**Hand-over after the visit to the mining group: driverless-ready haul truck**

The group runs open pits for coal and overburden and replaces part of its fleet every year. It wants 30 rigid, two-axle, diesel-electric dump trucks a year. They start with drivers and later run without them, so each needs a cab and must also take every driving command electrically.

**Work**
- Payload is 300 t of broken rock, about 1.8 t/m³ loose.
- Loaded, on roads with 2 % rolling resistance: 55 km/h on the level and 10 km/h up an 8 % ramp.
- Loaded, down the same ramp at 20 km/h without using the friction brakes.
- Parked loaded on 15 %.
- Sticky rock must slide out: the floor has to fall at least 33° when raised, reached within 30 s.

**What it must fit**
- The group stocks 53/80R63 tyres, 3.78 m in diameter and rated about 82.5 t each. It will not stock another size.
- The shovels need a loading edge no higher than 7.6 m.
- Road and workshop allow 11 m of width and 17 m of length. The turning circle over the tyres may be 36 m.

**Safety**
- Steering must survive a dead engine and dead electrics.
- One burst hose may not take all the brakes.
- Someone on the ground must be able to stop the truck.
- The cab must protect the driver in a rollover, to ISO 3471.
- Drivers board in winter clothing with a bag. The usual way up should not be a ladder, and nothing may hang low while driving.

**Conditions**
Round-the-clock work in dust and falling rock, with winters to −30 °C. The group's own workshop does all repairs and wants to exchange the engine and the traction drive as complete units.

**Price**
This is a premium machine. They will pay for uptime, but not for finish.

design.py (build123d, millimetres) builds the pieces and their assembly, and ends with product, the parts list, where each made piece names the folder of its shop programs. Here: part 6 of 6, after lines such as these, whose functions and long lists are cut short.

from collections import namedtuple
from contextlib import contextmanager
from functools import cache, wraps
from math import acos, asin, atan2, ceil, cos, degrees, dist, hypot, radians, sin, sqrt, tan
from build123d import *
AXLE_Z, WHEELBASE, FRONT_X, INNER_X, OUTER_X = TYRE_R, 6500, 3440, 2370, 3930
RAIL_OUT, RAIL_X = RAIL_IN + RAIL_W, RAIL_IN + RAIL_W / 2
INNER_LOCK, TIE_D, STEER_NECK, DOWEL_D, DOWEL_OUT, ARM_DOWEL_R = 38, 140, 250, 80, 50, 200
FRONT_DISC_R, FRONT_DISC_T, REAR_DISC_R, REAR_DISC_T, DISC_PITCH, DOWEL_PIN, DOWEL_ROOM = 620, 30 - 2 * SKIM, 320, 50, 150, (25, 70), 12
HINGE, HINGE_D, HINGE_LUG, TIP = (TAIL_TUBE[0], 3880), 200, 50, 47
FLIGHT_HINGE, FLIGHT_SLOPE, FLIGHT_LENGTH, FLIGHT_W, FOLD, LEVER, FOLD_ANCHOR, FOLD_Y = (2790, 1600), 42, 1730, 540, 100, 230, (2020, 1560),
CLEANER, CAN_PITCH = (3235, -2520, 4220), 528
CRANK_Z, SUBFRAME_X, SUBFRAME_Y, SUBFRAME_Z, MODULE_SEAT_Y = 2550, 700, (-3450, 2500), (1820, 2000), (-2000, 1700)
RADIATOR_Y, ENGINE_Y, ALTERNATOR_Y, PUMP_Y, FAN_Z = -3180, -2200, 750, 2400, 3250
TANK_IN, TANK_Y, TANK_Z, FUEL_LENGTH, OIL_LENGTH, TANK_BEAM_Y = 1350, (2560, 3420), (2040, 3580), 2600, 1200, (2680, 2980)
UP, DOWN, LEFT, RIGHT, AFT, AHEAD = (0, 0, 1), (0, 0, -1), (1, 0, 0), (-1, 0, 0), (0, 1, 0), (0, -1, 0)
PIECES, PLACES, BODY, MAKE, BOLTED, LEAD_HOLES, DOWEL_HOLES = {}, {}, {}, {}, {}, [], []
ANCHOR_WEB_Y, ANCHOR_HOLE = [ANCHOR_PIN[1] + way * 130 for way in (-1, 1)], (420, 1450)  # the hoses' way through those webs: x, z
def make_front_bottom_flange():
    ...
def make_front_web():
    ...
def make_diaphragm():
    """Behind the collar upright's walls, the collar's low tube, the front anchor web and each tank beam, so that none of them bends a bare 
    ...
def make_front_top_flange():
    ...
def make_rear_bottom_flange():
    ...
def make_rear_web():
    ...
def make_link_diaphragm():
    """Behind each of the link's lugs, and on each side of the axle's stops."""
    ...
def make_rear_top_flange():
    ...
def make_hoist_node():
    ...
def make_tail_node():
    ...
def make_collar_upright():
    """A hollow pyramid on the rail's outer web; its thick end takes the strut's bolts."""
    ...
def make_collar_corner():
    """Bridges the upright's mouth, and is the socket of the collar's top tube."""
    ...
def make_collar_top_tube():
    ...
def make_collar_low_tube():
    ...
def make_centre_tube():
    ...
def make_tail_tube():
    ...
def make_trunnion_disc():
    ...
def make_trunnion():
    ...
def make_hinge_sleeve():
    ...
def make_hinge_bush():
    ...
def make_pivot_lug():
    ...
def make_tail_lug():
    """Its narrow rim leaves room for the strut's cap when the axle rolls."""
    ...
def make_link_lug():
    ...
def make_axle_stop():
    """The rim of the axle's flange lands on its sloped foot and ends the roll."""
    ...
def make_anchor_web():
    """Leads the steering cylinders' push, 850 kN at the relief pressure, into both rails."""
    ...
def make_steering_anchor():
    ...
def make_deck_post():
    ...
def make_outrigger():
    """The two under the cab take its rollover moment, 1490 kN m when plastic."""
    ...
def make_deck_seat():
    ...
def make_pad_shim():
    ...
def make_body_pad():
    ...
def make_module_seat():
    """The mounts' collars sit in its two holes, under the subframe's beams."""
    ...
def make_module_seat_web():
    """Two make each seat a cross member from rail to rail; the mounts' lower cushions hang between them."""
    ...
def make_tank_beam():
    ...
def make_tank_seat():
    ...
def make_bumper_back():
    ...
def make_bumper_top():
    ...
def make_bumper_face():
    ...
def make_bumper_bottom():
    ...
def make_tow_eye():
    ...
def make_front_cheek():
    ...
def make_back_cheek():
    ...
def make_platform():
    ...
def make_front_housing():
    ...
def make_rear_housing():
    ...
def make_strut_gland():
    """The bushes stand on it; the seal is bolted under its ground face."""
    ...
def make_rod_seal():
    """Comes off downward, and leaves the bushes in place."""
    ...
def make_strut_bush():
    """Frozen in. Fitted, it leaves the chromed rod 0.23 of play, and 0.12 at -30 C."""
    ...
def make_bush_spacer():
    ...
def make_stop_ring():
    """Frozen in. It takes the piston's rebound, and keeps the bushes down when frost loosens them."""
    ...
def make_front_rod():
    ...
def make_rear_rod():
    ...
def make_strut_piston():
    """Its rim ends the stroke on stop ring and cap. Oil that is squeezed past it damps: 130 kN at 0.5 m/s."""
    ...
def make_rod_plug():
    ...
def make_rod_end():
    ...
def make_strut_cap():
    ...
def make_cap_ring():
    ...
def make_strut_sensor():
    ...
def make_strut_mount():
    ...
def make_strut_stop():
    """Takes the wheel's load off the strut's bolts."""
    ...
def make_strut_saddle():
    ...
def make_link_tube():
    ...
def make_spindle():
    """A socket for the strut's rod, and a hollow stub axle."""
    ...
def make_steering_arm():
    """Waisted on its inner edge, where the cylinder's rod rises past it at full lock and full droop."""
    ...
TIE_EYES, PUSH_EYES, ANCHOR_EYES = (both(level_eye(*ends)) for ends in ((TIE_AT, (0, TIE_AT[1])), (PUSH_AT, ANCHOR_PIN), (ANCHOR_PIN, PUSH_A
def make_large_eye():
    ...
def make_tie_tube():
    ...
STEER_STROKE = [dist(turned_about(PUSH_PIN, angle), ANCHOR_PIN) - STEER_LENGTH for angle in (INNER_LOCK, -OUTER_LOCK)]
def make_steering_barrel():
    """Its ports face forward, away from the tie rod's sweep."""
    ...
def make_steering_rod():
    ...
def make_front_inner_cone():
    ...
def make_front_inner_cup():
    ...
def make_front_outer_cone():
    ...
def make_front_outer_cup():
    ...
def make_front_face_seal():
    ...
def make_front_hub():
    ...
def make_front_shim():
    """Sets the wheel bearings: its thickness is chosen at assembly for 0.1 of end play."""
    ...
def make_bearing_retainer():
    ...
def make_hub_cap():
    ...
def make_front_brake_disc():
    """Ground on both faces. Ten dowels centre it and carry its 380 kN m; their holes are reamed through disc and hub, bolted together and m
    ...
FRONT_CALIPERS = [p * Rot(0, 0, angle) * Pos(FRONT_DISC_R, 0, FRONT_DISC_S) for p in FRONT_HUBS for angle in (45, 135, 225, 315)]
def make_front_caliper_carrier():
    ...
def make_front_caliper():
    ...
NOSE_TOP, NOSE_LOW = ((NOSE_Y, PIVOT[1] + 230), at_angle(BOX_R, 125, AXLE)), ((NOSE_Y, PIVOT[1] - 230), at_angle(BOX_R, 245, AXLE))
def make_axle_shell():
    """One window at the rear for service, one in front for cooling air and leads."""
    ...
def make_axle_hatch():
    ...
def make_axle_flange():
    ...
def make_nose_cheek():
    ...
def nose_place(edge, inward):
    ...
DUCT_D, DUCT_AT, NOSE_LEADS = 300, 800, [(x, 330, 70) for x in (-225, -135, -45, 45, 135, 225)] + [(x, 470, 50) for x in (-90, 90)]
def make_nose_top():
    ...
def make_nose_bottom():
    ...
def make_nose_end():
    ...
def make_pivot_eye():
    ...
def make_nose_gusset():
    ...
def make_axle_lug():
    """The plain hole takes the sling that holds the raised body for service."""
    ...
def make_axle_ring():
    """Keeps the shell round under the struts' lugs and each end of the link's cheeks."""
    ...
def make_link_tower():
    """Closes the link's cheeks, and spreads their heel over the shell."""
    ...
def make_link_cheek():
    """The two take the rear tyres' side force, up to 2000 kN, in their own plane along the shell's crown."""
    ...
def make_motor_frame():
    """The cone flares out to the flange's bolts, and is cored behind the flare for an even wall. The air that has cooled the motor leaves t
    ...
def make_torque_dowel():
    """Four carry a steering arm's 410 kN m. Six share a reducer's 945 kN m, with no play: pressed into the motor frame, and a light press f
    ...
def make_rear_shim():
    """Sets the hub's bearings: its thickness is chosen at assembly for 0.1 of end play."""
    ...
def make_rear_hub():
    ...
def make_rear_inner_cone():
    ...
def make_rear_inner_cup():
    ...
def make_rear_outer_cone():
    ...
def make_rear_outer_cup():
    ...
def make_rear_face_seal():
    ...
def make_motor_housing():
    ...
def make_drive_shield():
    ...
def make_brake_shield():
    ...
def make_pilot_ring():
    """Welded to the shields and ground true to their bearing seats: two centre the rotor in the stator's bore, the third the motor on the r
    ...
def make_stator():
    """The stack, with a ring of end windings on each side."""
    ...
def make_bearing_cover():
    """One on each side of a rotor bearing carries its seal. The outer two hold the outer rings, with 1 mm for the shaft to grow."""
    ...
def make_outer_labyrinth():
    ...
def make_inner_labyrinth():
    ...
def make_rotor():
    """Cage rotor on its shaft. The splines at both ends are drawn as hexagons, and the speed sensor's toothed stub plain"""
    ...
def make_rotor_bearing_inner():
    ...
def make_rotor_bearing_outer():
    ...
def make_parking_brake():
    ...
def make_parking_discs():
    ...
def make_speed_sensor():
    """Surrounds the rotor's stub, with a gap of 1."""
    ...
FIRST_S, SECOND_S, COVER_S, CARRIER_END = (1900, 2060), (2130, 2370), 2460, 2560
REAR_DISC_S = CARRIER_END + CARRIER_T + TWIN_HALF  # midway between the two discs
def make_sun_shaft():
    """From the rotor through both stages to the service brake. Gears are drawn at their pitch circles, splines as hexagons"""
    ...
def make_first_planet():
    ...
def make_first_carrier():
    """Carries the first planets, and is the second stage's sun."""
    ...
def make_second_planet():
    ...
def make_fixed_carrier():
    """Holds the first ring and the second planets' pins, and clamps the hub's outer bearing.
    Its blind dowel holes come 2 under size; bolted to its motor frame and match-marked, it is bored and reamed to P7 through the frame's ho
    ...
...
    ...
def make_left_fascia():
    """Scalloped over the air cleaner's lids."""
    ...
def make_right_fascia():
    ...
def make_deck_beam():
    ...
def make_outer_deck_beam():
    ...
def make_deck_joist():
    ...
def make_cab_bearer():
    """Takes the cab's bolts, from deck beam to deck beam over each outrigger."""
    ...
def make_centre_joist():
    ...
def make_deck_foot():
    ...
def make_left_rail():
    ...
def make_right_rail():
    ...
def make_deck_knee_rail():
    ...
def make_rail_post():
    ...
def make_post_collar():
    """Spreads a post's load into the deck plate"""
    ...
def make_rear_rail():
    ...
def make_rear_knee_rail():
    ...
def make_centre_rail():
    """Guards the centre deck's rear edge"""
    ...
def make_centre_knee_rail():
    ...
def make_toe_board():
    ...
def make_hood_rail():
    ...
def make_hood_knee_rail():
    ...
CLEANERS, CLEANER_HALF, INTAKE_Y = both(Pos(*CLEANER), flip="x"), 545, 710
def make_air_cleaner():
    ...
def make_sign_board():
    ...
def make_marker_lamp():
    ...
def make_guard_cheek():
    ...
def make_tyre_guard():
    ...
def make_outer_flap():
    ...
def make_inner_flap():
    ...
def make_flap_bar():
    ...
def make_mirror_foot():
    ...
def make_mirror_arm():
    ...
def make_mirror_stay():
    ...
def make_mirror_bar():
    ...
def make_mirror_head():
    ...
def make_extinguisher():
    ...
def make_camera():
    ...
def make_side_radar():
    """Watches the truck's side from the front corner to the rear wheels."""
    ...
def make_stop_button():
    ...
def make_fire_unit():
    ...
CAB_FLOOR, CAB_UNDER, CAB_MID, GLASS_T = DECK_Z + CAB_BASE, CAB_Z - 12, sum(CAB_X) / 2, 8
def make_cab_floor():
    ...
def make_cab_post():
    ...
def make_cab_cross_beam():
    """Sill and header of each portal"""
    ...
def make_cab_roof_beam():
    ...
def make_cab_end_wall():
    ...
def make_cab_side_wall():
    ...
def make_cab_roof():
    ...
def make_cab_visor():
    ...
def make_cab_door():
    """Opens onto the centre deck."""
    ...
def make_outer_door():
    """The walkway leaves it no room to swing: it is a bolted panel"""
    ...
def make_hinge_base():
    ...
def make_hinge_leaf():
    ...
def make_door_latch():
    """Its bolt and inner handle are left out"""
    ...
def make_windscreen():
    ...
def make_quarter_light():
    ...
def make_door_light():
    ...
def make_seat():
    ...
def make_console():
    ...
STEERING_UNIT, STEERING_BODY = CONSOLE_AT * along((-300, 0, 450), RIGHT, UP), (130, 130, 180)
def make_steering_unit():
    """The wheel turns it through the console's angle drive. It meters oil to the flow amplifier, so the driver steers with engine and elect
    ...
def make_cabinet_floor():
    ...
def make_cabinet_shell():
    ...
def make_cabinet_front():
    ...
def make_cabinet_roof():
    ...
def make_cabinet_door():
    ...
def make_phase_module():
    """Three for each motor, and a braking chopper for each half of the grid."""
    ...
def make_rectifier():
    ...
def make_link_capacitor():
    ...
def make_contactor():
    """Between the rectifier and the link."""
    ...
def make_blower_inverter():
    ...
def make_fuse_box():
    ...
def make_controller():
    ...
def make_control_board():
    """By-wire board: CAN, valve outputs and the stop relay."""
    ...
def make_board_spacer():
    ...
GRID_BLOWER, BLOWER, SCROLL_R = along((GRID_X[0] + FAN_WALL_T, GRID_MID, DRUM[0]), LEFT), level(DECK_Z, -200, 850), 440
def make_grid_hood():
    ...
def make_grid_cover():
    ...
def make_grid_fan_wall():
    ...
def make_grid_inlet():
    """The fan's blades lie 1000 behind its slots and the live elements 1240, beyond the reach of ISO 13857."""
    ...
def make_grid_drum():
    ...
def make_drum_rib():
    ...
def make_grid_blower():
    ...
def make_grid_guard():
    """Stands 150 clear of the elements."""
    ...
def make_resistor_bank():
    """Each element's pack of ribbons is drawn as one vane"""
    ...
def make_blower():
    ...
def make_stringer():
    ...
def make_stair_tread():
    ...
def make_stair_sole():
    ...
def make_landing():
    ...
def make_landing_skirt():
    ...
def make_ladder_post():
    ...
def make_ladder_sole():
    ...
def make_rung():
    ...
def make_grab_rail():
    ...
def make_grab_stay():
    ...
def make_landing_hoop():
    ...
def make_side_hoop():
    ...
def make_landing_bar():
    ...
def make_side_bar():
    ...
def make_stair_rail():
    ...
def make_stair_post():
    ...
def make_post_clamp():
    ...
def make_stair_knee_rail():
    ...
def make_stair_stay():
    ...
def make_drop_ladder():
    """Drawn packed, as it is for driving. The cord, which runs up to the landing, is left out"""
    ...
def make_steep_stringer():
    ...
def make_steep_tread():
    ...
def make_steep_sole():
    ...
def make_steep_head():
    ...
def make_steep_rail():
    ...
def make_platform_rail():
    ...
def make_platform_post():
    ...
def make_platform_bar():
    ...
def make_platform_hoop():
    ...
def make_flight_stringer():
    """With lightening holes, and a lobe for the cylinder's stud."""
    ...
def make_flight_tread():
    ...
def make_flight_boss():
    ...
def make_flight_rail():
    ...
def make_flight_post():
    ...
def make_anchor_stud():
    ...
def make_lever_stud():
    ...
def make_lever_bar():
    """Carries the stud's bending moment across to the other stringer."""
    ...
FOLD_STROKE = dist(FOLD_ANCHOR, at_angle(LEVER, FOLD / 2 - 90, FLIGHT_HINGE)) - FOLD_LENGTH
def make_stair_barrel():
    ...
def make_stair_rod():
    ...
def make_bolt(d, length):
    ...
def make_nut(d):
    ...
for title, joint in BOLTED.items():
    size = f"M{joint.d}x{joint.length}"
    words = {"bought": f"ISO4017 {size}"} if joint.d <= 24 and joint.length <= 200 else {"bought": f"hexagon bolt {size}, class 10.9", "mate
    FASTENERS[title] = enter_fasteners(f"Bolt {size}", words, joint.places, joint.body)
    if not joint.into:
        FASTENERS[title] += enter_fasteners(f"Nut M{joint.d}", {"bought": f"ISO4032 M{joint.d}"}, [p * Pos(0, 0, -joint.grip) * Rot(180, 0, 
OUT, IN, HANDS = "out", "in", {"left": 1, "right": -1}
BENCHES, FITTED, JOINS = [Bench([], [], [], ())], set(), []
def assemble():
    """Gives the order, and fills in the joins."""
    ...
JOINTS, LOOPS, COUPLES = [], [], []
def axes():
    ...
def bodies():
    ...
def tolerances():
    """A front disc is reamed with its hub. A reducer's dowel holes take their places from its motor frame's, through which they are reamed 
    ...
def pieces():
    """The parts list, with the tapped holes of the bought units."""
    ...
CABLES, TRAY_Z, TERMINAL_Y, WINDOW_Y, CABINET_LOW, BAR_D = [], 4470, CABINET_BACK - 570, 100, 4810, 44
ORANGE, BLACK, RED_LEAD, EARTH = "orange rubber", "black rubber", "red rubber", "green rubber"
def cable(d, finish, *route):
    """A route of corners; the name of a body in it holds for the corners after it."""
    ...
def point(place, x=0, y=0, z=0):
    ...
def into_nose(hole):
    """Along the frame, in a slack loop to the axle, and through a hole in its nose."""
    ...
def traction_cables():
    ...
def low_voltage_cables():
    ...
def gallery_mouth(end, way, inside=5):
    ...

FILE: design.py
def hoses():
    pump = lambda x, z, y: (x, PUMP_Y + y, CRANK_Z + z)
    outlet = lambda k, way: point(VALVE_PLACES[0], VALVE_X[k] + OUTLET[0] * way, -MANIFOLD[1] / 2, MANIFOLD[2] - OUTLET[1])
    falls = lambda k, way, z: (outlet(k, way), (*outlet(k, way)[:2], z))
    gallery = lambda end, way: gallery_mouth(end, way, 0)
    drops = lambda valve, way, deep, z: (start := point(valve, -VALVE_BODY[0] / 2, OUTLET[0] * way, deep), (*start[:2], z))
    filter_port = lambda deep, off=0: point(FILTER, 0, FILTER_BODY[1] / 2 + off, deep)
    under = lambda x, y, off=0: (x, y, ACCUMULATOR_Z - 250 - off)
    for hand, s in HANDS.items():
        (y, z), (back_y, back_z), out = *TANK_PORTS, s * (RAIL_OUT + 45)
        feed = [(520, y, 1600), (520, 3170, 1600), (520, 3170, gallery(-1, -1)[2]), (gallery(-1, -1)[0], 3170, gallery(-1, -1)[2]), gallery(-1, -1)] if s > 0 else [(-480, y, 1550), (-480, 740, 1550), (-480, 740, 1930), (-480, 100, 1930), (-330, -50, 1930)]
        cable(40, BLACK, (s * (TANK_IN + 18), y, z), (out, y, z), (out, y, 1550), *feed)
        back = [(450, 2300, 1450), (450, 2550, 2000), (450, 2550, 2750), (gallery(1, -1)[0], 2450, gallery(1, -1)[2]), gallery(1, -1)] if s > 0 else [(-420, 2300, 1450), (-420, 200, 1440), (-420, -600, 1380), (-420, -600, 2100), (-380, -600, 2170)]
        cable(40, BLACK, (s * (TANK_IN + 18), back_y, back_z), (out, back_y, back_z), (out, 2300, 2300), (out, 2300, 1450), *back)
        k = 0 if s > 0 else 1
        for way in (1, -1):
            block_side = point(HOISTS[k], 35 * way, 270, 360)
            cable(50, BLACK, (-640 - 40 * way, 2970, 2900 + 50 * s), (-640 - 40 * way, 3400, 2900 + 50 * s), (s * 640, 5100 + 60 * way, 2600), (s * 640, 5100 + 60 * way, 2060), (block_side[0], 5100 + 60 * way, 2060), f"{hand} hoist barrel", point(HOISTS[k], 35 * way, 500, 360), block_side)
        for way, along_barrel in ((s, STEER_NECK + 80), (-s, STEER_NECK + 140 + STEER_STROKE[1] - STEER_STROKE[0])):
            port, x, z = (lambda off: point(ANCHOR_EYES[k], -along_barrel, off, 0)), s * ANCHOR_HOLE[0] - 38 * way, ANCHOR_HOLE[1] + 10
            cable(32, BLACK, *falls(0, way, 2200), (s * 520, 2750, 1650), (x, 1400, z), (x, 120, z), f"{hand} steering barrel", port(330), port(136))
        first = max(FRONT_CALIPERS[4 * k : 4 * k + 4], key=lambda place: place.position.Y + place.position.Z)
        cable(16, BLACK, *drops(BRAKE_VALVE, 1, 135, 2300), (s * 560, 2700, 1600), (s * 560, 1700, 1360), (s * 1490, 1700, 1360), (s * 1490, 1300, 1750), (s * 1560, 650, 1750), f"{hand} spindle", (s * 2500, 450, 2050), (s * 2700, *point(first, 135)[1:]), point(first, 135, 0, -40), point(first, 85, 0, -40))
        for a, b in zip(FRONT_CALIPERS[4 * k : 4 * k + 3], FRONT_CALIPERS[4 * k + 1 :]):
            cable(12, BLACK, f"{hand} spindle", point(a, -10, 178, -50), point(b, -10, -178, -50))
        for caliper_ in REAR_CALIPERS[2 * k : 2 * k + 2]:
            cable(12, BLACK, "axle", *(point(caliper_, r - REAR_DISC_R, 0, at - REAR_DISC_S) for r, at in ((250, CARRIER_END - 25), (460, CARRIER_END - 25), (460, CARRIER_END + 90), (REAR_DISC_R + 85, CARRIER_END + 90))))
        for start, z in (((s * 260, ENGINE_Y + 220, 3350), 4270), ((s * 400, ENGINE_Y + 300, 2300), 2300)):
            cable(100, BLACK, start, (s * 620, start[1] - 300 * (z > 3000), start[2]), (s * 1250, -2350, z), (s * 1250, RADIATOR_Y + 200, z))
        cable(16, BLACK, *drops(BRAKE_VALVE, -1, 135, 2500), (450, 3300, 2300), (s * 500, 4300, 2500), "axle", (s * 500, 5700, 2400), (s * 1650, 5900, 2420), (s * 1680, WHEELBASE - 150, 2580), point(BRAKE_INLETS[k], z=130), point(BRAKE_INLETS[k], z=-350), point(BRAKE_PORTS[k], z=400), point(BRAKE_PORTS[k], z=-100))
        cable(14, BLACK, *drops(PARKING_VALVE, s, 135, 2600), (s * 90 + 10, 4200, 2700), *into_nose((s * 90 + 10, NOSE_LEADS[7][1]))[3:], (s * 60, 5750, 1800), (s * 60, WHEELBASE - 150, 1800), (s * 240, WHEELBASE - 150, 1800))
        outlet_x = s * (CLEANER[0] - CLEANER_HALF)
        cable(220, BLACK, (outlet_x, CLEANER[1] + INTAKE_Y, CLEANER[2]), (s * 900, CLEANER[1] + INTAKE_Y, CLEANER[2]), (s * 190, -1440, 3820))
    cable(40, BLACK, pump(140, 0, 580), pump(400, 0, 580), (420, 3400, 2750), filter_port(300, 500), filter_port(300))
    cable(40, BLACK, filter_port(220), filter_port(220, 420), (gallery(-1, 1)[0], 3300, gallery(-1, 1)[2]), gallery(-1, 1))
    cable(32, BLACK, gallery(1, 1), (gallery(1, 1)[0], 2420, gallery(1, 1)[2]), (570, 2420, 2150), (580, 2400, 1620), (600, 1900, 1330), (1325, 1900, 1330), under(1325, ACCUMULATOR_Y[1], 300), under(1325, ACCUMULATOR_Y[1]))
    cable(32, BLACK, under(1325, ACCUMULATOR_Y[1] - 60), under(1325, ACCUMULATOR_Y[1] - 60, 130), under(1325, ACCUMULATOR_Y[0], 130), under(1325, ACCUMULATOR_Y[0]))
    for way, y in zip((1, -1), ACCUMULATOR_Y):  # each brake circuit: from its check valve to its own accumulator, and on to its half of the brake valve
        for start, x in ((falls(2, way, 2300), -1285), (drops(BRAKE_VALVE, way, 112, 2300), -1365)):
            low, high = 1330 + 15 * way, 1620 - 15 * way  # under the rail, then over the sweep of tie rod and steering arm
            cable(20, BLACK, *start, (540, 2620, 1500), (500, 740 - x, low), (x, 740 - x, low), (x, 1700, high), (x, y, high), under(x, y))
        cable(32, BLACK, *falls(1, way, 2600), falls(0, way, 2400)[1])
    for valve in (BRAKE_VALVE, PARKING_VALVE):  # their returns
        cable(16, BLACK, point(valve, -25, 0, VALVE_BODY[2]), point(valve, -25, 0, 340), (480, valve.position.Y, 2700), (450, 2550, 2400) if valve == BRAKE_VALVE else (520, 3170, 2400))
    over = lambda valve, off: point(valve, VALVE_BODY[0] / 2 + off, 0, 90)
    cable(14, BLACK, over(BRAKE_VALVE, 0), over(BRAKE_VALVE, 80), over(PARKING_VALVE, 80), over(PARKING_VALVE, 0))  # the rear circuit feeds the parking valve
    for k in range(4):  # pressure, return, left and right between steering unit and flow amplifier
        off = 22 * (k - 1.5)
        start, end, x, y = point(STEERING_UNIT, 0, off, STEERING_BODY[2]), point(VALVES[1], off, 0, VALVE_BODY[2]), CAB_LEADS[0] - 30, CAB_LEADS[1] + off
        cable(16, BLACK, start, (x, *start[1:]), (x, y, CAB_FLOOR + 150), (x, y, 4290), (835, y, 4290), (835, y, 2150 + off), (835, 2300, 2150 + off), (500, 2480, 2500 + off), (500 - off, end[1], 2750), (500 - off, *end[1:]), end)
    (suction, suction_d), (back, back_d), y = *OIL_PORTS, sum(TANK_BEAM_Y) / 2
    cable(suction_d, BLACK, (suction, y, TANK_Z[0]), (suction, y, 1450), (0, y, 1450), pump(0, -140, y - PUMP_Y))
    cable(back_d, BLACK, (-700, 2900, 2810), (-700, 2900, 2400), (-700, 3050, 1600), (back, 3050, 1600), (back, y, 1720), (back, y, TANK_Z[0]))
    cable(80, BLACK, pump(-140, 0, 350), pump(-700, 0, 350), (-700, PUMP_Y + 350, 2810))
    for way, along_barrel in ((1, 75), (-1, 102 + FOLD_STROKE)):
        port = lambda off: point(PLACES["Stair barrel"][0], -along_barrel, -off, 0)
        cable(12, BLACK, *falls(3, way, 2400), (600, 2800, 1560), (600, 1500, 1330), (420, 700, 1450), (420, 200, 1450), (600, -300, 1330), (600, -3700, 1330), (1900, -4300, 1330), "stair barrel", (*port(110)[:2], 1330), port(110), port(42))
    duct = nose_place(NOSE_TOP, -1) * Pos(0, DUCT_AT, 0)
    cable(DUCT_D, BLACK, point(BLOWER, 0, SCROLL_R, 360), point(BLOWER, 0, 1500, 360), (0, 2750, 3350), (0, 4600, 3350), "axle", point(duct, z=700), point(duct))


def cables():
    for part in (traction_cables, low_voltage_cables, hoses):
        part()
    return CABLES


if __name__ == "__main__":
    assembly = Compound(children=[
        *[at * make_front_bottom_flange() for at in PLACES["Front bottom flange"]],  # Front bottom flange
        *[at * make_front_web() for at in PLACES["Front web"]],  # Front web
        *[at * make_diaphragm() for at in PLACES["Diaphragm"]],  # Diaphragm
        *[at * make_front_top_flange() for at in PLACES["Front top flange"]],  # Front top flange
        *[at * make_rear_bottom_flange() for at in PLACES["Rear bottom flange"]],  # Rear bottom flange
        *[at * make_rear_web() for at in PLACES["Rear web"]],  # Rear web
        *[at * make_link_diaphragm() for at in PLACES["Link diaphragm"]],  # Link diaphragm
        *[at * make_rear_top_flange() for at in PLACES["Rear top flange"]],  # Rear top flange
        *[at * make_hoist_node() for at in PLACES["Hoist node"]],  # Hoist node
        *[at * make_tail_node() for at in PLACES["Tail node"]],  # Tail node
        *[at * make_collar_upright() for at in PLACES["Collar upright"]],  # Collar upright
        *[at * make_collar_corner() for at in PLACES["Collar corner"]],  # Collar corner
        *[at * make_collar_top_tube() for at in PLACES["Collar top tube"]],  # Collar top tube
        *[at * make_collar_low_tube() for at in PLACES["Collar low tube"]],  # Collar low tube
        *[at * make_centre_tube() for at in PLACES["Centre tube"]],  # Centre tube
        *[at * make_tail_tube() for at in PLACES["Tail tube"]],  # Tail tube
        *[at * make_trunnion_disc() for at in PLACES["Trunnion disc"]],  # Trunnion disc
        *[at * make_trunnion() for at in PLACES["Trunnion"]],  # Trunnion
        *[at * make_hinge_sleeve() for at in PLACES["Hinge sleeve"]],  # Hinge sleeve
        *[at * make_hinge_bush() for at in PLACES["Hinge bush"]],  # Hinge bush
        *[at * make_pivot_lug() for at in PLACES["Pivot lug"]],  # Pivot lug
        *[at * make_tail_lug() for at in PLACES["Tail lug"]],  # Tail lug
        *[at * make_link_lug() for at in PLACES["Link lug"]],  # Link lug
        *[at * make_axle_stop() for at in PLACES["Axle stop"]],  # Axle stop
        *[at * make_anchor_web() for at in PLACES["Anchor web"]],  # Anchor web
        *[at * make_steering_anchor() for at in PLACES["Steering anchor"]],  # Steering anchor
        *[at * make_deck_post() for at in PLACES["Deck post"]],  # Deck post
        *[at * make_outrigger() for at in PLACES["Outrigger"]],  # Outrigger
        *[at * make_deck_seat() for at in PLACES["Deck seat"]],  # Deck seat
        *[at * make_pad_shim() for at in PLACES["Pad shim"]],  # Pad shim
        *[at * make_body_pad() for at in PLACES["Body pad"]],  # Body pad
        *[at * make_module_seat() for at in PLACES["Module seat"]],  # Module seat
        *[at * make_module_seat_web() for at in PLACES["Module seat web"]],  # Module seat web
        *[at * make_tank_beam() for at in PLACES["Tank beam"]],  # Tank beam
        *[at * make_tank_seat() for at in PLACES["Tank seat"]],  # Tank seat
        *[at * make_bumper_back() for at in PLACES["Bumper back"]],  # Bumper back
        *[at * make_bumper_top() for at in PLACES["Bumper top"]],  # Bumper top
        *[at * make_bumper_face() for at in PLACES["Bumper face"]],  # Bumper face
        *[at * make_bumper_bottom() for at in PLACES["Bumper bottom"]],  # Bumper bottom
        *[at * make_tow_eye() for at in PLACES["Tow eye"]],  # Tow eye
        *[at * make_front_cheek() for at in PLACES["Front cheek"]],  # Front cheek
        *[at * make_back_cheek() for at in PLACES["Back cheek"]],  # Back cheek
        *[at * make_platform() for at in PLACES["Platform"]],  # Platform
        *[at * make_front_housing() for at in PLACES["Front housing"]],  # Front housing
        *[at * make_rear_housing() for at in PLACES["Rear housing"]],  # Rear housing
        *[at * make_strut_gland() for at in PLACES["Strut gland"]],  # Strut gland
        *[at * make_rod_seal() for at in PLACES["Rod seal"]],  # Rod seal
        *[at * make_strut_bush() for at in PLACES["Strut bush"]],  # Strut bush
        *[at * make_bush_spacer() for at in PLACES["Bush spacer"]],  # Bush spacer
        *[at * make_stop_ring() for at in PLACES["Stop ring"]],  # Stop ring
        *[at * make_front_rod() for at in PLACES["Front rod"]],  # Front rod
        *[at * make_rear_rod() for at in PLACES["Rear rod"]],  # Rear rod
        *[at * make_strut_piston() for at in PLACES["Strut piston"]],  # Strut piston
        *[at * make_rod_plug() for at in PLACES["Rod plug"]],  # Rod plug
        *[at * make_rod_end() for at in PLACES["Rod end"]],  # Rod end
        *[at * make_strut_cap() for at in PLACES["Strut cap"]],  # Strut cap
        *[at * make_cap_ring() for at in PLACES["Cap ring"]],  # Cap ring
        *[at * make_strut_sensor() for at in PLACES["Strut sensor"]],  # Strut sensor
        *[at * make_strut_mount() for at in PLACES["Strut mount"]],  # Strut mount
        *[at * make_strut_stop() for at in PLACES["Strut stop"]],  # Strut stop
        *[at * make_strut_saddle() for at in PLACES["Strut saddle"]],  # Strut saddle
        *[at * make_link_tube() for at in PLACES["Link tube"]],  # Link tube
        *[at * make_spindle() for at in PLACES["Spindle"]],  # Spindle
        *[at * make_steering_arm() for at in PLACES["Steering arm"]],  # Steering arm
        *[at * make_large_eye() for at in PLACES["Large eye"]],  # Large eye
        *[at * make_tie_tube() for at in PLACES["Tie tube"]],  # Tie tube
        *[at * make_steering_barrel() for at in PLACES["Steering barrel"]],  # Steering barrel
        *[at * make_steering_rod() for at in PLACES["Steering rod"]],  # Steering rod
        *[at * make_front_inner_cone() for at in PLACES["Front inner cone"]],  # Front inner cone
        *[at * make_front_inner_cup() for at in PLACES["Front inner cup"]],  # Front inner cup
        *[at * make_front_outer_cone() for at in PLACES["Front outer cone"]],  # Front outer cone
        *[at * make_front_outer_cup() for at in PLACES["Front outer cup"]],  # Front outer cup
        *[at * make_front_face_seal() for at in PLACES["Front face seal"]],  # Front face seal
        *[at * make_front_hub() for at in PLACES["Front hub"]],  # Front hub
        *[at * make_front_shim() for at in PLACES["Front shim"]],  # Front shim
        *[at * make_bearing_retainer() for at in PLACES["Bearing retainer"]],  # Bearing retainer
        *[at * make_hub_cap() for at in PLACES["Hub cap"]],  # Hub cap
        *[at * make_front_brake_disc() for at in PLACES["Front brake disc"]],  # Front brake disc
        *[at * make_front_caliper_carrier() for at in PLACES["Front caliper carrier"]],  # Front caliper carrier
        *[at * make_front_caliper() for at in PLACES["Front caliper"]],  # Front caliper
        *[at * make_axle_shell() for at in PLACES["Axle shell"]],  # Axle shell
        *[at * make_axle_hatch() for at in PLACES["Axle hatch"]],  # Axle hatch
        *[at * make_axle_flange() for at in PLACES["Axle flange"]],  # Axle flange
        *[at * make_nose_cheek() for at in PLACES["Nose cheek"]],  # Nose cheek
        *[at * make_nose_top() for at in PLACES["Nose top"]],  # Nose top
        *[at * make_nose_bottom() for at in PLACES["Nose bottom"]],  # Nose bottom
        *[at * make_nose_end() for at in PLACES["Nose end"]],  # Nose end
        *[at * make_pivot_eye() for at in PLACES["Pivot eye"]],  # Pivot eye
        *[at * make_nose_gusset() for at in PLACES["Nose gusset"]],  # Nose gusset
        *[at * make_axle_lug() for at in PLACES["Axle lug"]],  # Axle lug
        *[at * make_axle_ring() for at in PLACES["Axle ring"]],  # Axle ring
        *[at * make_link_tower() for at in PLACES["Link tower"]],  # Link tower
        *[at * make_link_cheek() for at in PLACES["Link cheek"]],  # Link cheek
        *[at * make_motor_frame() for at in PLACES["Motor frame"]],  # Motor frame
        *[at * make_torque_dowel() for at in PLACES["Torque dowel"]],  # Torque dowel
        *[at * make_rear_shim() for at in PLACES["Rear shim"]],  # Rear shim
        *[at * make_rear_hub() for at in PLACES["Rear hub"]],  # Rear hub
        *[at * make_rear_inner_cone() for at in PLACES["Rear inner cone"]],  # Rear inner cone
        *[at * make_rear_inner_cup() for at in PLACES["Rear inner cup"]],  # Rear inner cup
        *[at * make_rear_outer_cone() for at in PLACES["Rear outer cone"]],  # Rear outer cone
        *[at * make_rear_outer_cup() for at in PLACES["Rear outer cup"]],  # Rear outer cup
        *[at * make_rear_face_seal() for at in PLACES["Rear face seal"]],  # Rear face seal
        *[at * make_motor_housing() for at in PLACES["Motor housing"]],  # Motor housing
        *[at * make_drive_shield() for at in PLACES["Drive shield"]],  # Drive shield
        *[at * make_brake_shield() for at in PLACES["Brake shield"]],  # Brake shield
        *[at * make_pilot_ring() for at in PLACES["Pilot ring"]],  # Pilot ring
        *[at * make_stator() for at in PLACES["Stator"]],  # Stator
        *[at * make_bearing_cover() for at in PLACES["Bearing cover"]],  # Bearing cover
        *[at * make_outer_labyrinth() for at in PLACES["Outer labyrinth"]],  # Outer labyrinth
        *[at * make_inner_labyrinth() for at in PLACES["Inner labyrinth"]],  # Inner labyrinth
        *[at * make_rotor() for at in PLACES["Rotor"]],  # Rotor
        *[at * make_rotor_bearing_inner() for at in PLACES["Rotor bearing inner"]],  # Rotor bearing inner
        *[at * make_rotor_bearing_outer() for at in PLACES["Rotor bearing outer"]],  # Rotor bearing outer
        *[at * make_parking_brake() for at in PLACES["Parking brake"]],  # Parking brake
        *[at * make_parking_discs() for at in PLACES["Parking discs"]],  # Parking discs
        *[at * make_speed_sensor() for at in PLACES["Speed sensor"]],  # Speed sensor

        *[at * make_sun_shaft() for at in PLACES["Sun shaft"]],  # Sun shaft
        *[at * make_first_planet() for at in PLACES["First planet"]],  # First planet
        *[at * make_first_carrier() for at in PLACES["First carrier"]],  # First carrier
        *[at * make_second_planet() for at in PLACES["Second planet"]],  # Second planet
        *[at * make_fixed_carrier() for at in PLACES["Fixed carrier"]],  # Fixed carrier
        *[at * make_ring_gear() for at in PLACES["Ring gear"]],  # Ring gear
        *[at * make_gear_cover() for at in PLACES["Gear cover"]],  # Gear cover
        *[at * make_cover_seal() for at in PLACES["Cover seal"]],  # Cover seal
        *[at * make_rear_caliper_carrier() for at in PLACES["Rear caliper carrier"]],  # Rear caliper carrier
        *[at * make_rear_brake_disc() for at in PLACES["Rear brake disc"]],  # Rear brake disc
        *[at * make_rear_caliper() for at in PLACES["Rear caliper"]],  # Rear caliper
        *[at * make_dowel_pin() for at in PLACES["Dowel pin"]],  # Dowel pin
        *[at * make_rim() for at in PLACES["Rim"]],  # Rim
        *[at * make_inner_rim() for at in PLACES["Inner rim"]],  # Inner rim
        *[at * make_tyre() for at in PLACES["Tyre"]],  # Tyre
        *[at * make_body_floor() for at in PLACES["Body floor"]],  # Body floor
        *[at * make_body_corner() for at in PLACES["Body corner"]],  # Body corner
        *[at * make_body_side() for at in PLACES["Body side"]],  # Body side
        *[at * make_front_wall() for at in PLACES["Front wall"]],  # Front wall
        *[at * make_top_rail() for at in PLACES["Top rail"]],  # Top rail
        *[at * make_tail_rail() for at in PLACES["Tail rail"]],  # Tail rail
        *[at * make_crossbeam() for at in PLACES["Crossbeam"]],  # Crossbeam
        *[at * make_corner_rib() for at in PLACES["Corner rib"]],  # Corner rib
        *[at * make_rib_cover() for at in PLACES["Rib cover"]],  # Rib cover
        *[at * make_runner_web() for at in PLACES["Runner web"]],  # Runner web
        *[at * make_runner_sole() for at in PLACES["Runner sole"]],  # Runner sole
        *[at * make_runner_stiffener() for at in PLACES["Runner stiffener"]],  # Runner stiffener
        *[at * make_hinge_lug() for at in PLACES["Hinge lug"]],  # Hinge lug
        *[at * make_hoist_beam() for at in PLACES["Hoist beam"]],  # Hoist beam
        *[at * make_runner_block() for at in PLACES["Runner block"]],  # Runner block
        *[at * make_hoist_bracket() for at in PLACES["Hoist bracket"]],  # Hoist bracket
        *[at * make_hoist_lug() for at in PLACES["Hoist lug"]],  # Hoist lug
        *[at * make_tower_cheek() for at in PLACES["Tower cheek"]],  # Tower cheek
        *[at * make_tower_gusset() for at in PLACES["Tower gusset"]],  # Tower gusset
        *[at * make_tower_plate() for at in PLACES["Tower plate"]],  # Tower plate
        *[at * make_rock_deflector() for at in PLACES["Rock deflector"]],  # Rock deflector
        *[at * make_deflector_gusset() for at in PLACES["Deflector gusset"]],  # Deflector gusset
        *[at * make_ejector_lug() for at in PLACES["Ejector lug"]],  # Ejector lug
        *[at * make_rock_ejector() for at in PLACES["Rock ejector"]],  # Rock ejector
        *[at * make_canopy_roof() for at in PLACES["Canopy roof"]],  # Canopy roof
        *[at * make_front_fascia() for at in PLACES["Front fascia"]],  # Front fascia
        *[at * make_corner_fascia() for at in PLACES["Corner fascia"]],  # Corner fascia
        *[at * make_side_fascia() for at in PLACES["Side fascia"]],  # Side fascia
        *[at * make_canopy_beam() for at in PLACES["Canopy beam"]],  # Canopy beam
        *[at * make_left_inner_rib() for at in PLACES["Left inner rib"]],  # Left inner rib
        *[at * make_right_inner_rib() for at in PLACES["Right inner rib"]],  # Right inner rib
        *[at * make_left_outer_rib() for at in PLACES["Left outer rib"]],  # Left outer rib
        *[at * make_right_outer_rib() for at in PLACES["Right outer rib"]],  # Right outer rib
        *[at * make_cross_rib() for at in PLACES["Cross rib"]],  # Cross rib
        *[at * make_arch_web() for at in PLACES["Arch web"]],  # Arch web
        *[at * make_arch_sole() for at in PLACES["Arch sole"]],  # Arch sole
        *[at * make_canopy_knee() for at in PLACES["Canopy knee"]],  # Canopy knee
        *[at * make_canopy_wing() for at in PLACES["Canopy wing"]],  # Canopy wing
        *[at * make_wing_gusset() for at in PLACES["Wing gusset"]],  # Wing gusset
        *[at * make_hoist_barrel() for at in PLACES["Hoist barrel"]],  # Hoist barrel
        *[at * make_first_stage() for at in PLACES["First stage"]],  # First stage
        *[at * make_second_stage() for at in PLACES["Second stage"]],  # Second stage
        *[at * make_hoist_rod() for at in PLACES["Hoist rod"]],  # Hoist rod
        *[at * make_ball_120() for at in PLACES["Ball 120"]],  # Ball 120
        *[at * make_race_120() for at in PLACES["Race 120"]],  # Race 120
        *[at * make_ball_160() for at in PLACES["Ball 160"]],  # Ball 160
        *[at * make_race_160() for at in PLACES["Race 160"]],  # Race 160
        *[at * make_eye_shim_120() for at in PLACES["Eye shim 120"]],  # Eye shim 120
        *[at * make_eye_shim_160() for at in PLACES["Eye shim 160"]],  # Eye shim 160
        *[at * make_pin_40() for at in PLACES["Pin 40"]],  # Pin 40
        *[at * make_pin_120() for at in PLACES["Pin 120"]],  # Pin 120
        *[at * make_pin_160() for at in PLACES["Pin 160"]],  # Pin 160
        *[at * make_pin_200() for at in PLACES["Pin 200"]],  # Pin 200
        *[at * make_cap_40() for at in PLACES["Cap 40"]],  # Cap 40
        *[at * make_cap_80() for at in PLACES["Cap 80"]],  # Cap 80
        *[at * make_cap_120() for at in PLACES["Cap 120"]],  # Cap 120
        *[at * make_cap_160() for at in PLACES["Cap 160"]],  # Cap 160
        *[at * make_cap_200() for at in PLACES["Cap 200"]],  # Cap 200
        *[at * make_subframe_beam() for at in PLACES["Subframe beam"]],  # Subframe beam
        *[at * make_subframe_tie() for at in PLACES["Subframe tie"]],  # Subframe tie
        *[at * make_subframe_pad() for at in PLACES["Subframe pad"]],  # Subframe pad
        *[at * make_radiator_shelf() for at in PLACES["Radiator shelf"]],  # Radiator shelf
        *[at * make_module_mount() for at in PLACES["Module mount"]],  # Module mount
        *[at * make_mount_sleeve() for at in PLACES["Mount sleeve"]],  # Mount sleeve
        *[at * make_engine() for at in PLACES["Engine"]],  # Engine
        *[at * make_alternator() for at in PLACES["Alternator"]],  # Alternator
        *[at * make_pump_stack() for at in PLACES["Pump stack"]],  # Pump stack
        *[at * make_fan() for at in PLACES["Fan"]],  # Fan
        *[at * make_radiator() for at in PLACES["Radiator"]],  # Radiator
        *[at * make_exhaust_bellows() for at in PLACES["Exhaust bellows"]],  # Exhaust bellows
        *[at * make_exhaust_elbow() for at in PLACES["Exhaust elbow"]],  # Exhaust elbow
        *[at * make_exhaust_pipe() for at in PLACES["Exhaust pipe"]],  # Exhaust pipe
        *[at * make_exhaust_spout() for at in PLACES["Exhaust spout"]],  # Exhaust spout
        *[at * make_hanger_lug() for at in PLACES["Hanger lug"]],  # Hanger lug
        *[at * make_silencer() for at in PLACES["Silencer"]],  # Silencer
        *[at * make_exhaust_hanger() for at in PLACES["Exhaust hanger"]],  # Exhaust hanger
        *[at * make_fuel_tank_trough() for at in PLACES["Fuel tank trough"]],  # Fuel tank trough
        *[at * make_oil_tank_trough() for at in PLACES["Oil tank trough"]],  # Oil tank trough
        *[at * make_tank_baffle() for at in PLACES["Tank baffle"]],  # Tank baffle
        *[at * make_tank_end() for at in PLACES["Tank end"]],  # Tank end
        *[at * make_tank_inner_end() for at in PLACES["Tank inner end"]],  # Tank inner end
        *[at * make_fuel_tank_lid() for at in PLACES["Fuel tank lid"]],  # Fuel tank lid
        *[at * make_oil_tank_lid() for at in PLACES["Oil tank lid"]],  # Oil tank lid
        *[at * make_tank_foot() for at in PLACES["Tank foot"]],  # Tank foot
        *[at * make_filler() for at in PLACES["Filler"]],  # Filler
        *[at * make_accumulator_pad() for at in PLACES["Accumulator pad"]],  # Accumulator pad
        *[at * make_accumulator() for at in PLACES["Accumulator"]],  # Accumulator
        *[at * make_manifold_pad() for at in PLACES["Manifold pad"]],  # Manifold pad
        *[at * make_valve_pad() for at in PLACES["Valve pad"]],  # Valve pad
        *[at * make_hoist_valve() for at in PLACES["Hoist valve"]],  # Hoist valve
        *[at * make_manifold() for at in PLACES["Manifold"]],  # Manifold
        *[at * make_steering_valve() for at in PLACES["Steering valve"]],  # Steering valve
        *[at * make_flow_amplifier() for at in PLACES["Flow amplifier"]],  # Flow amplifier
        *[at * make_charging_valve() for at in PLACES["Charging valve"]],  # Charging valve
        *[at * make_pressure_filter() for at in PLACES["Pressure filter"]],  # Pressure filter
        *[at * make_brake_valve() for at in PLACES["Brake valve"]],  # Brake valve
        *[at * make_parking_valve() for at in PLACES["Parking valve"]],  # Parking valve
        *[at * make_stair_valve() for at in PLACES["Stair valve"]],  # Stair valve
        *[at * make_switch_pad() for at in PLACES["Switch pad"]],  # Switch pad
        *[at * make_body_switch() for at in PLACES["Body switch"]],  # Body switch
        *[at * make_left_hood_side() for at in PLACES["Left hood side"]],  # Left hood side
        *[at * make_right_hood_side() for at in PLACES["Right hood side"]],  # Right hood side
        *[at * make_hood_top() for at in PLACES["Hood top"]],  # Hood top
        *[at * make_grille_stile() for at in PLACES["Grille stile"]],  # Grille stile
        *[at * make_grille_bar() for at in PLACES["Grille bar"]],  # Grille bar
        *[at * make_grille_mullion() for at in PLACES["Grille mullion"]],  # Grille mullion
        *[at * make_louvre() for at in PLACES["Louvre"]],  # Louvre
        *[at * make_grille_flange() for at in PLACES["Grille flange"]],  # Grille flange
        *[at * make_grille_frame() for at in PLACES["Grille frame"]],  # Grille frame
        *[at * make_head_lamp_plate() for at in PLACES["Head lamp plate"]],  # Head lamp plate
        *[at * make_lamp_hood() for at in PLACES["Lamp hood"]],  # Lamp hood
        *[at * make_lamp_back() for at in PLACES["Lamp back"]],  # Lamp back
        *[at * make_head_lamp() for at in PLACES["Head lamp"]],  # Head lamp
        *[at * make_twin_lamp() for at in PLACES["Twin lamp"]],  # Twin lamp
        *[at * make_lamp_lens() for at in PLACES["Lamp lens"]],  # Lamp lens
        *[at * make_radar() for at in PLACES["Radar"]],  # Radar
        *[at * make_tail_plate() for at in PLACES["Tail plate"]],  # Tail plate
        *[at * make_tail_lamp() for at in PLACES["Tail lamp"]],  # Tail lamp
        *[at * make_ladder_lamp() for at in PLACES["Ladder lamp"]],  # Ladder lamp
        *[at * make_battery_box() for at in PLACES["Battery box"]],  # Battery box
        *[at * make_battery_box_end() for at in PLACES["Battery box end"]],  # Battery box end
        *[at * make_battery_lid() for at in PLACES["Battery lid"]],  # Battery lid
        *[at * make_battery() for at in PLACES["Battery"]],  # Battery
        *[at * make_lid_handle() for at in PLACES["Lid handle"]],  # Lid handle
        *[at * make_grease_pump() for at in PLACES["Grease pump"]],  # Grease pump
        *[at * make_isolator() for at in PLACES["Isolator"]],  # Isolator
        *[at * make_left_deck() for at in PLACES["Left deck"]],  # Left deck
        *[at * make_right_deck() for at in PLACES["Right deck"]],  # Right deck
        *[at * make_centre_deck() for at in PLACES["Centre deck"]],  # Centre deck
        *[at * make_left_fascia() for at in PLACES["Left fascia"]],  # Left fascia
        *[at * make_right_fascia() for at in PLACES["Right fascia"]],  # Right fascia
        *[at * make_deck_beam() for at in PLACES["Deck beam"]],  # Deck beam
        *[at * make_outer_deck_beam() for at in PLACES["Outer deck beam"]],  # Outer deck beam
        *[at * make_deck_joist() for at in PLACES["Deck joist"]],  # Deck joist
        *[at * make_cab_bearer() for at in PLACES["Cab bearer"]],  # Cab bearer
        *[at * make_centre_joist() for at in PLACES["Centre joist"]],  # Centre joist
        *[at * make_deck_foot() for at in PLACES["Deck foot"]],  # Deck foot
        *[at * make_left_rail() for at in PLACES["Left rail"]],  # Left rail
        *[at * make_right_rail() for at in PLACES["Right rail"]],  # Right rail
        *[at * make_deck_knee_rail() for at in PLACES["Deck knee rail"]],  # Deck knee rail
        *[at * make_rail_post() for at in PLACES["Rail post"]],  # Rail post
        *[at * make_post_collar() for at in PLACES["Post collar"]],  # Post collar
        *[at * make_rear_rail() for at in PLACES["Rear rail"]],  # Rear rail
        *[at * make_rear_knee_rail() for at in PLACES["Rear knee rail"]],  # Rear knee rail
        *[at * make_centre_rail() for at in PLACES["Centre rail"]],  # Centre rail
        *[at * make_centre_knee_rail() for at in PLACES["Centre knee rail"]],  # Centre knee rail
        *[at * make_toe_board() for at in PLACES["Toe board"]],  # Toe board
        *[at * make_hood_rail() for at in PLACES["Hood rail"]],  # Hood rail
        *[at * make_hood_knee_rail() for at in PLACES["Hood knee rail"]],  # Hood knee rail
        *[at * make_air_cleaner() for at in PLACES["Air cleaner"]],  # Air cleaner
        *[at * make_sign_board() for at in PLACES["Sign board"]],  # Sign board
        *[at * make_marker_lamp() for at in PLACES["Marker lamp"]],  # Marker lamp
        *[at * make_guard_cheek() for at in PLACES["Guard cheek"]],  # Guard cheek
        *[at * make_tyre_guard() for at in PLACES["Tyre guard"]],  # Tyre guard
        *[at * make_outer_flap() for at in PLACES["Outer flap"]],  # Outer flap
        *[at * make_inner_flap() for at in PLACES["Inner flap"]],  # Inner flap
        *[at * make_flap_bar() for at in PLACES["Flap bar"]],  # Flap bar
        *[at * make_mirror_foot() for at in PLACES["Mirror foot"]],  # Mirror foot
        *[at * make_mirror_arm() for at in PLACES["Mirror arm"]],  # Mirror arm
        *[at * make_mirror_stay() for at in PLACES["Mirror stay"]],  # Mirror stay
        *[at * make_mirror_bar() for at in PLACES["Mirror bar"]],  # Mirror bar
        *[at * make_mirror_head() for at in PLACES["Mirror head"]],  # Mirror head
        *[at * make_extinguisher() for at in PLACES["Extinguisher"]],  # Extinguisher
        *[at * make_camera() for at in PLACES["Camera"]],  # Camera
        *[at * make_side_radar() for at in PLACES["Side radar"]],  # Side radar
        *[at * make_stop_button() for at in PLACES["Stop button"]],  # Stop button
        *[at * make_fire_unit() for at in PLACES["Fire unit"]],  # Fire unit
        *[at * make_cab_floor() for at in PLACES["Cab floor"]],  # Cab floor
        *[at * make_cab_post() for at in PLACES["Cab post"]],  # Cab post
        *[at * make_cab_cross_beam() for at in PLACES["Cab cross beam"]],  # Cab cross beam
        *[at * make_cab_roof_beam() for at in PLACES["Cab roof beam"]],  # Cab roof beam
        *[at * make_cab_end_wall() for at in PLACES["Cab end wall"]],  # Cab end wall
        *[at * make_cab_side_wall() for at in PLACES["Cab side wall"]],  # Cab side wall
        *[at * make_cab_roof() for at in PLACES["Cab roof"]],  # Cab roof
        *[at * make_cab_visor() for at in PLACES["Cab visor"]],  # Cab visor
        *[at * make_cab_door() for at in PLACES["Cab door"]],  # Cab door
        *[at * make_outer_door() for at in PLACES["Outer door"]],  # Outer door
        *[at * make_hinge_base() for at in PLACES["Hinge base"]],  # Hinge base
        *[at * make_hinge_leaf() for at in PLACES["Hinge leaf"]],  # Hinge leaf
        *[at * make_door_latch() for at in PLACES["Door latch"]],  # Door latch
        *[at * make_windscreen() for at in PLACES["Windscreen"]],  # Windscreen
        *[at * make_quarter_light() for at in PLACES["Quarter light"]],  # Quarter light
        *[at * make_door_light() for at in PLACES["Door light"]],  # Door light
        *[at * make_seat() for at in PLACES["Seat"]],  # Seat
        *[at * make_console() for at in PLACES["Console"]],  # Console
        *[at * make_steering_unit() for at in PLACES["Steering unit"]],  # Steering unit
        *[at * make_cabinet_floor() for at in PLACES["Cabinet floor"]],  # Cabinet floor
        *[at * make_cabinet_shell() for at in PLACES["Cabinet shell"]],  # Cabinet shell
        *[at * make_cabinet_front() for at in PLACES["Cabinet front"]],  # Cabinet front
        *[at * make_cabinet_roof() for at in PLACES["Cabinet roof"]],  # Cabinet roof
        *[at * make_cabinet_door() for at in PLACES["Cabinet door"]],  # Cabinet door
        *[at * make_phase_module() for at in PLACES["Phase module"]],  # Phase module
        *[at * make_rectifier() for at in PLACES["Rectifier"]],  # Rectifier
        *[at * make_link_capacitor() for at in PLACES["Link capacitor"]],  # Link capacitor
        *[at * make_contactor() for at in PLACES["Contactor"]],  # Contactor
        *[at * make_blower_inverter() for at in PLACES["Blower inverter"]],  # Blower inverter
        *[at * make_fuse_box() for at in PLACES["Fuse box"]],  # Fuse box
        *[at * make_controller() for at in PLACES["Controller"]],  # Controller
        *[at * make_control_board() for at in PLACES["Control board"]],  # Control board
        *[at * make_board_spacer() for at in PLACES["Board spacer"]],  # Board spacer
        *[at * make_grid_hood() for at in PLACES["Grid hood"]],  # Grid hood
        *[at * make_grid_cover() for at in PLACES["Grid cover"]],  # Grid cover
        *[at * make_grid_fan_wall() for at in PLACES["Grid fan wall"]],  # Grid fan wall
        *[at * make_grid_inlet() for at in PLACES["Grid inlet"]],  # Grid inlet
        *[at * make_grid_drum() for at in PLACES["Grid drum"]],  # Grid drum
        *[at * make_drum_rib() for at in PLACES["Drum rib"]],  # Drum rib
        *[at * make_grid_blower() for at in PLACES["Grid blower"]],  # Grid blower
        *[at * make_grid_guard() for at in PLACES["Grid guard"]],  # Grid guard
        *[at * make_resistor_bank() for at in PLACES["Resistor bank"]],  # Resistor bank
        *[at * make_blower() for at in PLACES["Blower"]],  # Blower
        *[at * make_stringer() for at in PLACES["Stringer"]],  # Stringer
        *[at * make_stair_tread() for at in PLACES["Stair tread"]],  # Stair tread
        *[at * make_stair_sole() for at in PLACES["Stair sole"]],  # Stair sole
        *[at * make_landing() for at in PLACES["Landing"]],  # Landing
        *[at * make_landing_skirt() for at in PLACES["Landing skirt"]],  # Landing skirt
        *[at * make_ladder_post() for at in PLACES["Ladder post"]],  # Ladder post
        *[at * make_ladder_sole() for at in PLACES["Ladder sole"]],  # Ladder sole
        *[at * make_rung() for at in PLACES["Rung"]],  # Rung
        *[at * make_grab_rail() for at in PLACES["Grab rail"]],  # Grab rail
        *[at * make_grab_stay() for at in PLACES["Grab stay"]],  # Grab stay
        *[at * make_landing_hoop() for at in PLACES["Landing hoop"]],  # Landing hoop
        *[at * make_side_hoop() for at in PLACES["Side hoop"]],  # Side hoop
        *[at * make_landing_bar() for at in PLACES["Landing bar"]],  # Landing bar
        *[at * make_side_bar() for at in PLACES["Side bar"]],  # Side bar
        *[at * make_stair_rail() for at in PLACES["Stair rail"]],  # Stair rail
        *[at * make_stair_post() for at in PLACES["Stair post"]],  # Stair post
        *[at * make_post_clamp() for at in PLACES["Post clamp"]],  # Post clamp
        *[at * make_stair_knee_rail() for at in PLACES["Stair knee rail"]],  # Stair knee rail
        *[at * make_stair_stay() for at in PLACES["Stair stay"]],  # Stair stay
        *[at * make_drop_ladder() for at in PLACES["Drop ladder"]],  # Drop ladder
        *[at * make_steep_stringer() for at in PLACES["Steep stringer"]],  # Steep stringer
        *[at * make_steep_tread() for at in PLACES["Steep tread"]],  # Steep tread
        *[at * make_steep_sole() for at in PLACES["Steep sole"]],  # Steep sole
        *[at * make_steep_head() for at in PLACES["Steep head"]],  # Steep head
        *[at * make_steep_rail() for at in PLACES["Steep rail"]],  # Steep rail
        *[at * make_platform_rail() for at in PLACES["Platform rail"]],  # Platform rail
        *[at * make_platform_post() for at in PLACES["Platform post"]],  # Platform post
        *[at * make_platform_bar() for at in PLACES["Platform bar"]],  # Platform bar
        *[at * make_platform_hoop() for at in PLACES["Platform hoop"]],  # Platform hoop
        *[at * make_flight_stringer() for at in PLACES["Flight stringer"]],  # Flight stringer
        *[at * make_flight_tread() for at in PLACES["Flight tread"]],  # Flight tread
        *[at * make_flight_boss() for at in PLACES["Flight boss"]],  # Flight boss
        *[at * make_flight_rail() for at in PLACES["Flight rail"]],  # Flight rail
        *[at * make_flight_post() for at in PLACES["Flight post"]],  # Flight post
        *[at * make_anchor_stud() for at in PLACES["Anchor stud"]],  # Anchor stud
        *[at * make_lever_stud() for at in PLACES["Lever stud"]],  # Lever stud
        *[at * make_lever_bar() for at in PLACES["Lever bar"]],  # Lever bar
        *[at * make_stair_barrel() for at in PLACES["Stair barrel"]],  # Stair barrel
        *[at * make_stair_rod() for at in PLACES["Stair rod"]],  # Stair rod
        *[at * make_bolt(20, 130) for at in PLACES["Bolt M20x130"]],  # Bolt M20x130
        *[at * make_bolt(20, 60) for at in PLACES["Bolt M20x60"]],  # Bolt M20x60
        *[at * make_bolt(12, 30) for at in PLACES["Bolt M12x30"]],  # Bolt M12x30
        *[at * make_bolt(36, 110) for at in PLACES["Bolt M36x110"]],  # Bolt M36x110
        *[at * make_bolt(24, 300) for at in PLACES["Bolt M24x300"]],  # Bolt M24x300
        *[at * make_bolt(36, 180) for at in PLACES["Bolt M36x180"]],  # Bolt M36x180
        *[at * make_bolt(30, 90) for at in PLACES["Bolt M30x90"]],  # Bolt M30x90
        *[at * make_bolt(24, 80) for at in PLACES["Bolt M24x80"]],  # Bolt M24x80
        *[at * make_bolt(16, 35) for at in PLACES["Bolt M16x35"]],  # Bolt M16x35
        *[at * make_bolt(36, 150) for at in PLACES["Bolt M36x150"]],  # Bolt M36x150
        *[at * make_bolt(16, 120) for at in PLACES["Bolt M16x120"]],  # Bolt M16x120
        *[at * make_bolt(36, 440) for at in PLACES["Bolt M36x440"]],  # Bolt M36x440
        *[at * make_bolt(24, 380) for at in PLACES["Bolt M24x380"]],  # Bolt M24x380
        *[at * make_bolt(16, 45) for at in PLACES["Bolt M16x45"]],  # Bolt M16x45
        *[at * make_bolt(24, 45) for at in PLACES["Bolt M24x45"]],  # Bolt M24x45
        *[at * make_bolt(8, 20) for at in PLACES["Bolt M8x20"]],  # Bolt M8x20
        *[at * make_bolt(6, 25) for at in PLACES["Bolt M6x25"]],  # Bolt M6x25
        *[at * make_bolt(4, 16) for at in PLACES["Bolt M4x16"]],  # Bolt M4x16
        *[at * make_bolt(5, 12) for at in PLACES["Bolt M5x12"]],  # Bolt M5x12
        *[at * make_nut(12) for at in PLACES["Nut M12"]],  # Nut M12
    ])

    product = {
        "name": "Mining haul truck, 300 t", "yearly": 30, "pieces": pieces(), "bodies": bodies(), "order": assemble(), "joins": JOINS,
        "joints": axes(), "loops": LOOPS, "couples": COUPLES, "tolerances": tolerances(),
        "rolls": {"along": AHEAD, "wheels": [["left front wheel", "Tyre-1"], ["right front wheel", "Tyre-2"], ["left rear wheel", "Tyre-3", "Tyre-5"], ["right rear wheel", "Tyre-4", "Tyre-6"]]},
        "drives": [
            # 24.6 kN m at stall through 37.33:1; 65 km/h. The brakes give 380 kN m at a front wheel, 930 at a rear one
            *({"joint": f"{hand} rear wheel", "by": [f"Stator-{k}", f"Rotor-{k}"], "rated": 600e3, "peak": 920e3, "speed": 546, "brake": True} for k, hand in enumerate(HANDS, 1)),
            # The rod's side at 19 and 25 MPa; 4.5 s from lock to lock
            *({"joint": f"{hand} steering", "by": [f"Steering barrel-{k}", f"Steering rod-{k}"], "rated": 260e3, "peak": 340e3, "speed": 140} for k, hand in enumerate(HANDS, 1)),
            # Both cylinders' first stages at 18 and 20 MPa; the next give 8.6 and 4.8 MN m against 5 and 3.1 of load.
            {"joint": "tip", "by": ["Hoist barrel-1", "First stage-1"], "rated": 13e6, "peak": 14e6, "speed": 1.6, "brake": True},
            {"joint": "stair", "by": ["Stair barrel-1", "Stair rod-1"], "rated": 3000, "peak": 4000, "speed": 10, "brake": True},
        ],
        # Supply. Alternator, 1800 V 770 A: three leads to the rectifier, one from the traction controller to its field.
        # Link, 2400 V: 840 A from the rectifier through both poles and fuses of the contactor to two bars of 1200 mm2, which carry 1667 A when retarding.
        # On the bars: capacitors, six phase modules, two choppers and the blower's inverter; each has a control lead from the traction controller.
        # Each motor, 900 A at stall: three leads of 240 mm2 from its phase modules; its speed sensor: one lead to the traction controller.
        # Each of the grid's two strings, 833 A: two leads of 400 mm2 from its chopper and the link. The grid's blower taps one string. Cooling blower, 400 V 100 A: one lead from its inverter.
        # Earth: straps from the grid box to the cabinet, and from cabinet and axle to the frame.
        # 24 V, 260 A: charging alternator and four batteries, through the isolator to the starters, and through its 80 A fuse to the fuse box. From there, one lead each:
        # board (15 A fuse, 9 A at most), traction controller (20 A, 8 A), autonomy controller (20 A, 8 A), and that controller's outputs for lamps and grease pump (30 A, 18 A).
        # Steering, brake, stair and hoist valves, 1 A each: one lead each from the board's switches. Parking valve and body switch: the traction controller, which parks only at rest.
        # Radars, cameras, strut and steering sensors, grease pump and lamps: one lead each to the autonomy controller; a marker lamp hangs on its corner lamp. Console and engine: CAN.
        # Both stop buttons lie in series with the board's relay. When it drops, the contactor opens, the gate drivers lose their enable, hoist and stair stop, and the service brakes apply.
        # Steering stays: its valve and the board's processor have a fuse of their own ahead of the relay, and the driver's wheel works by oil alone.
        "cables": cables(),
        "tools": [{"on": "Body floor-1", "at": (0, 5400, 5600), "payload_kg": 300000}],
        "carries": [{"on": ["Body floor-1"], "newtons": 2.94e6}],
        "show": [{"move": {"stair": FOLD}, "seconds": 1}, {"move": {"left kingpin.turn": 30}, "seconds": 1}, {"move": {"left kingpin.turn": 0}, "seconds": 0.5}, {"move": {"roll": 4000}, "seconds": 1.5}, {"move": {"tip": TIP, "left ejector": TIP, "right ejector": TIP}, "seconds": 2}],
        "spec": {
            "grams": 200e6,
            # The manifold's pressure and return galleries. Beyond them oil, fuel and coolant run in bought valves and hoses
            "flows": [{"of": "oil", "bar": bar, "in": gallery_mouth(-1, way), "out": gallery_mouth(1, way), "bore": 20} for way, bar in ((1, 250), (-1, 10))],
        },
    }
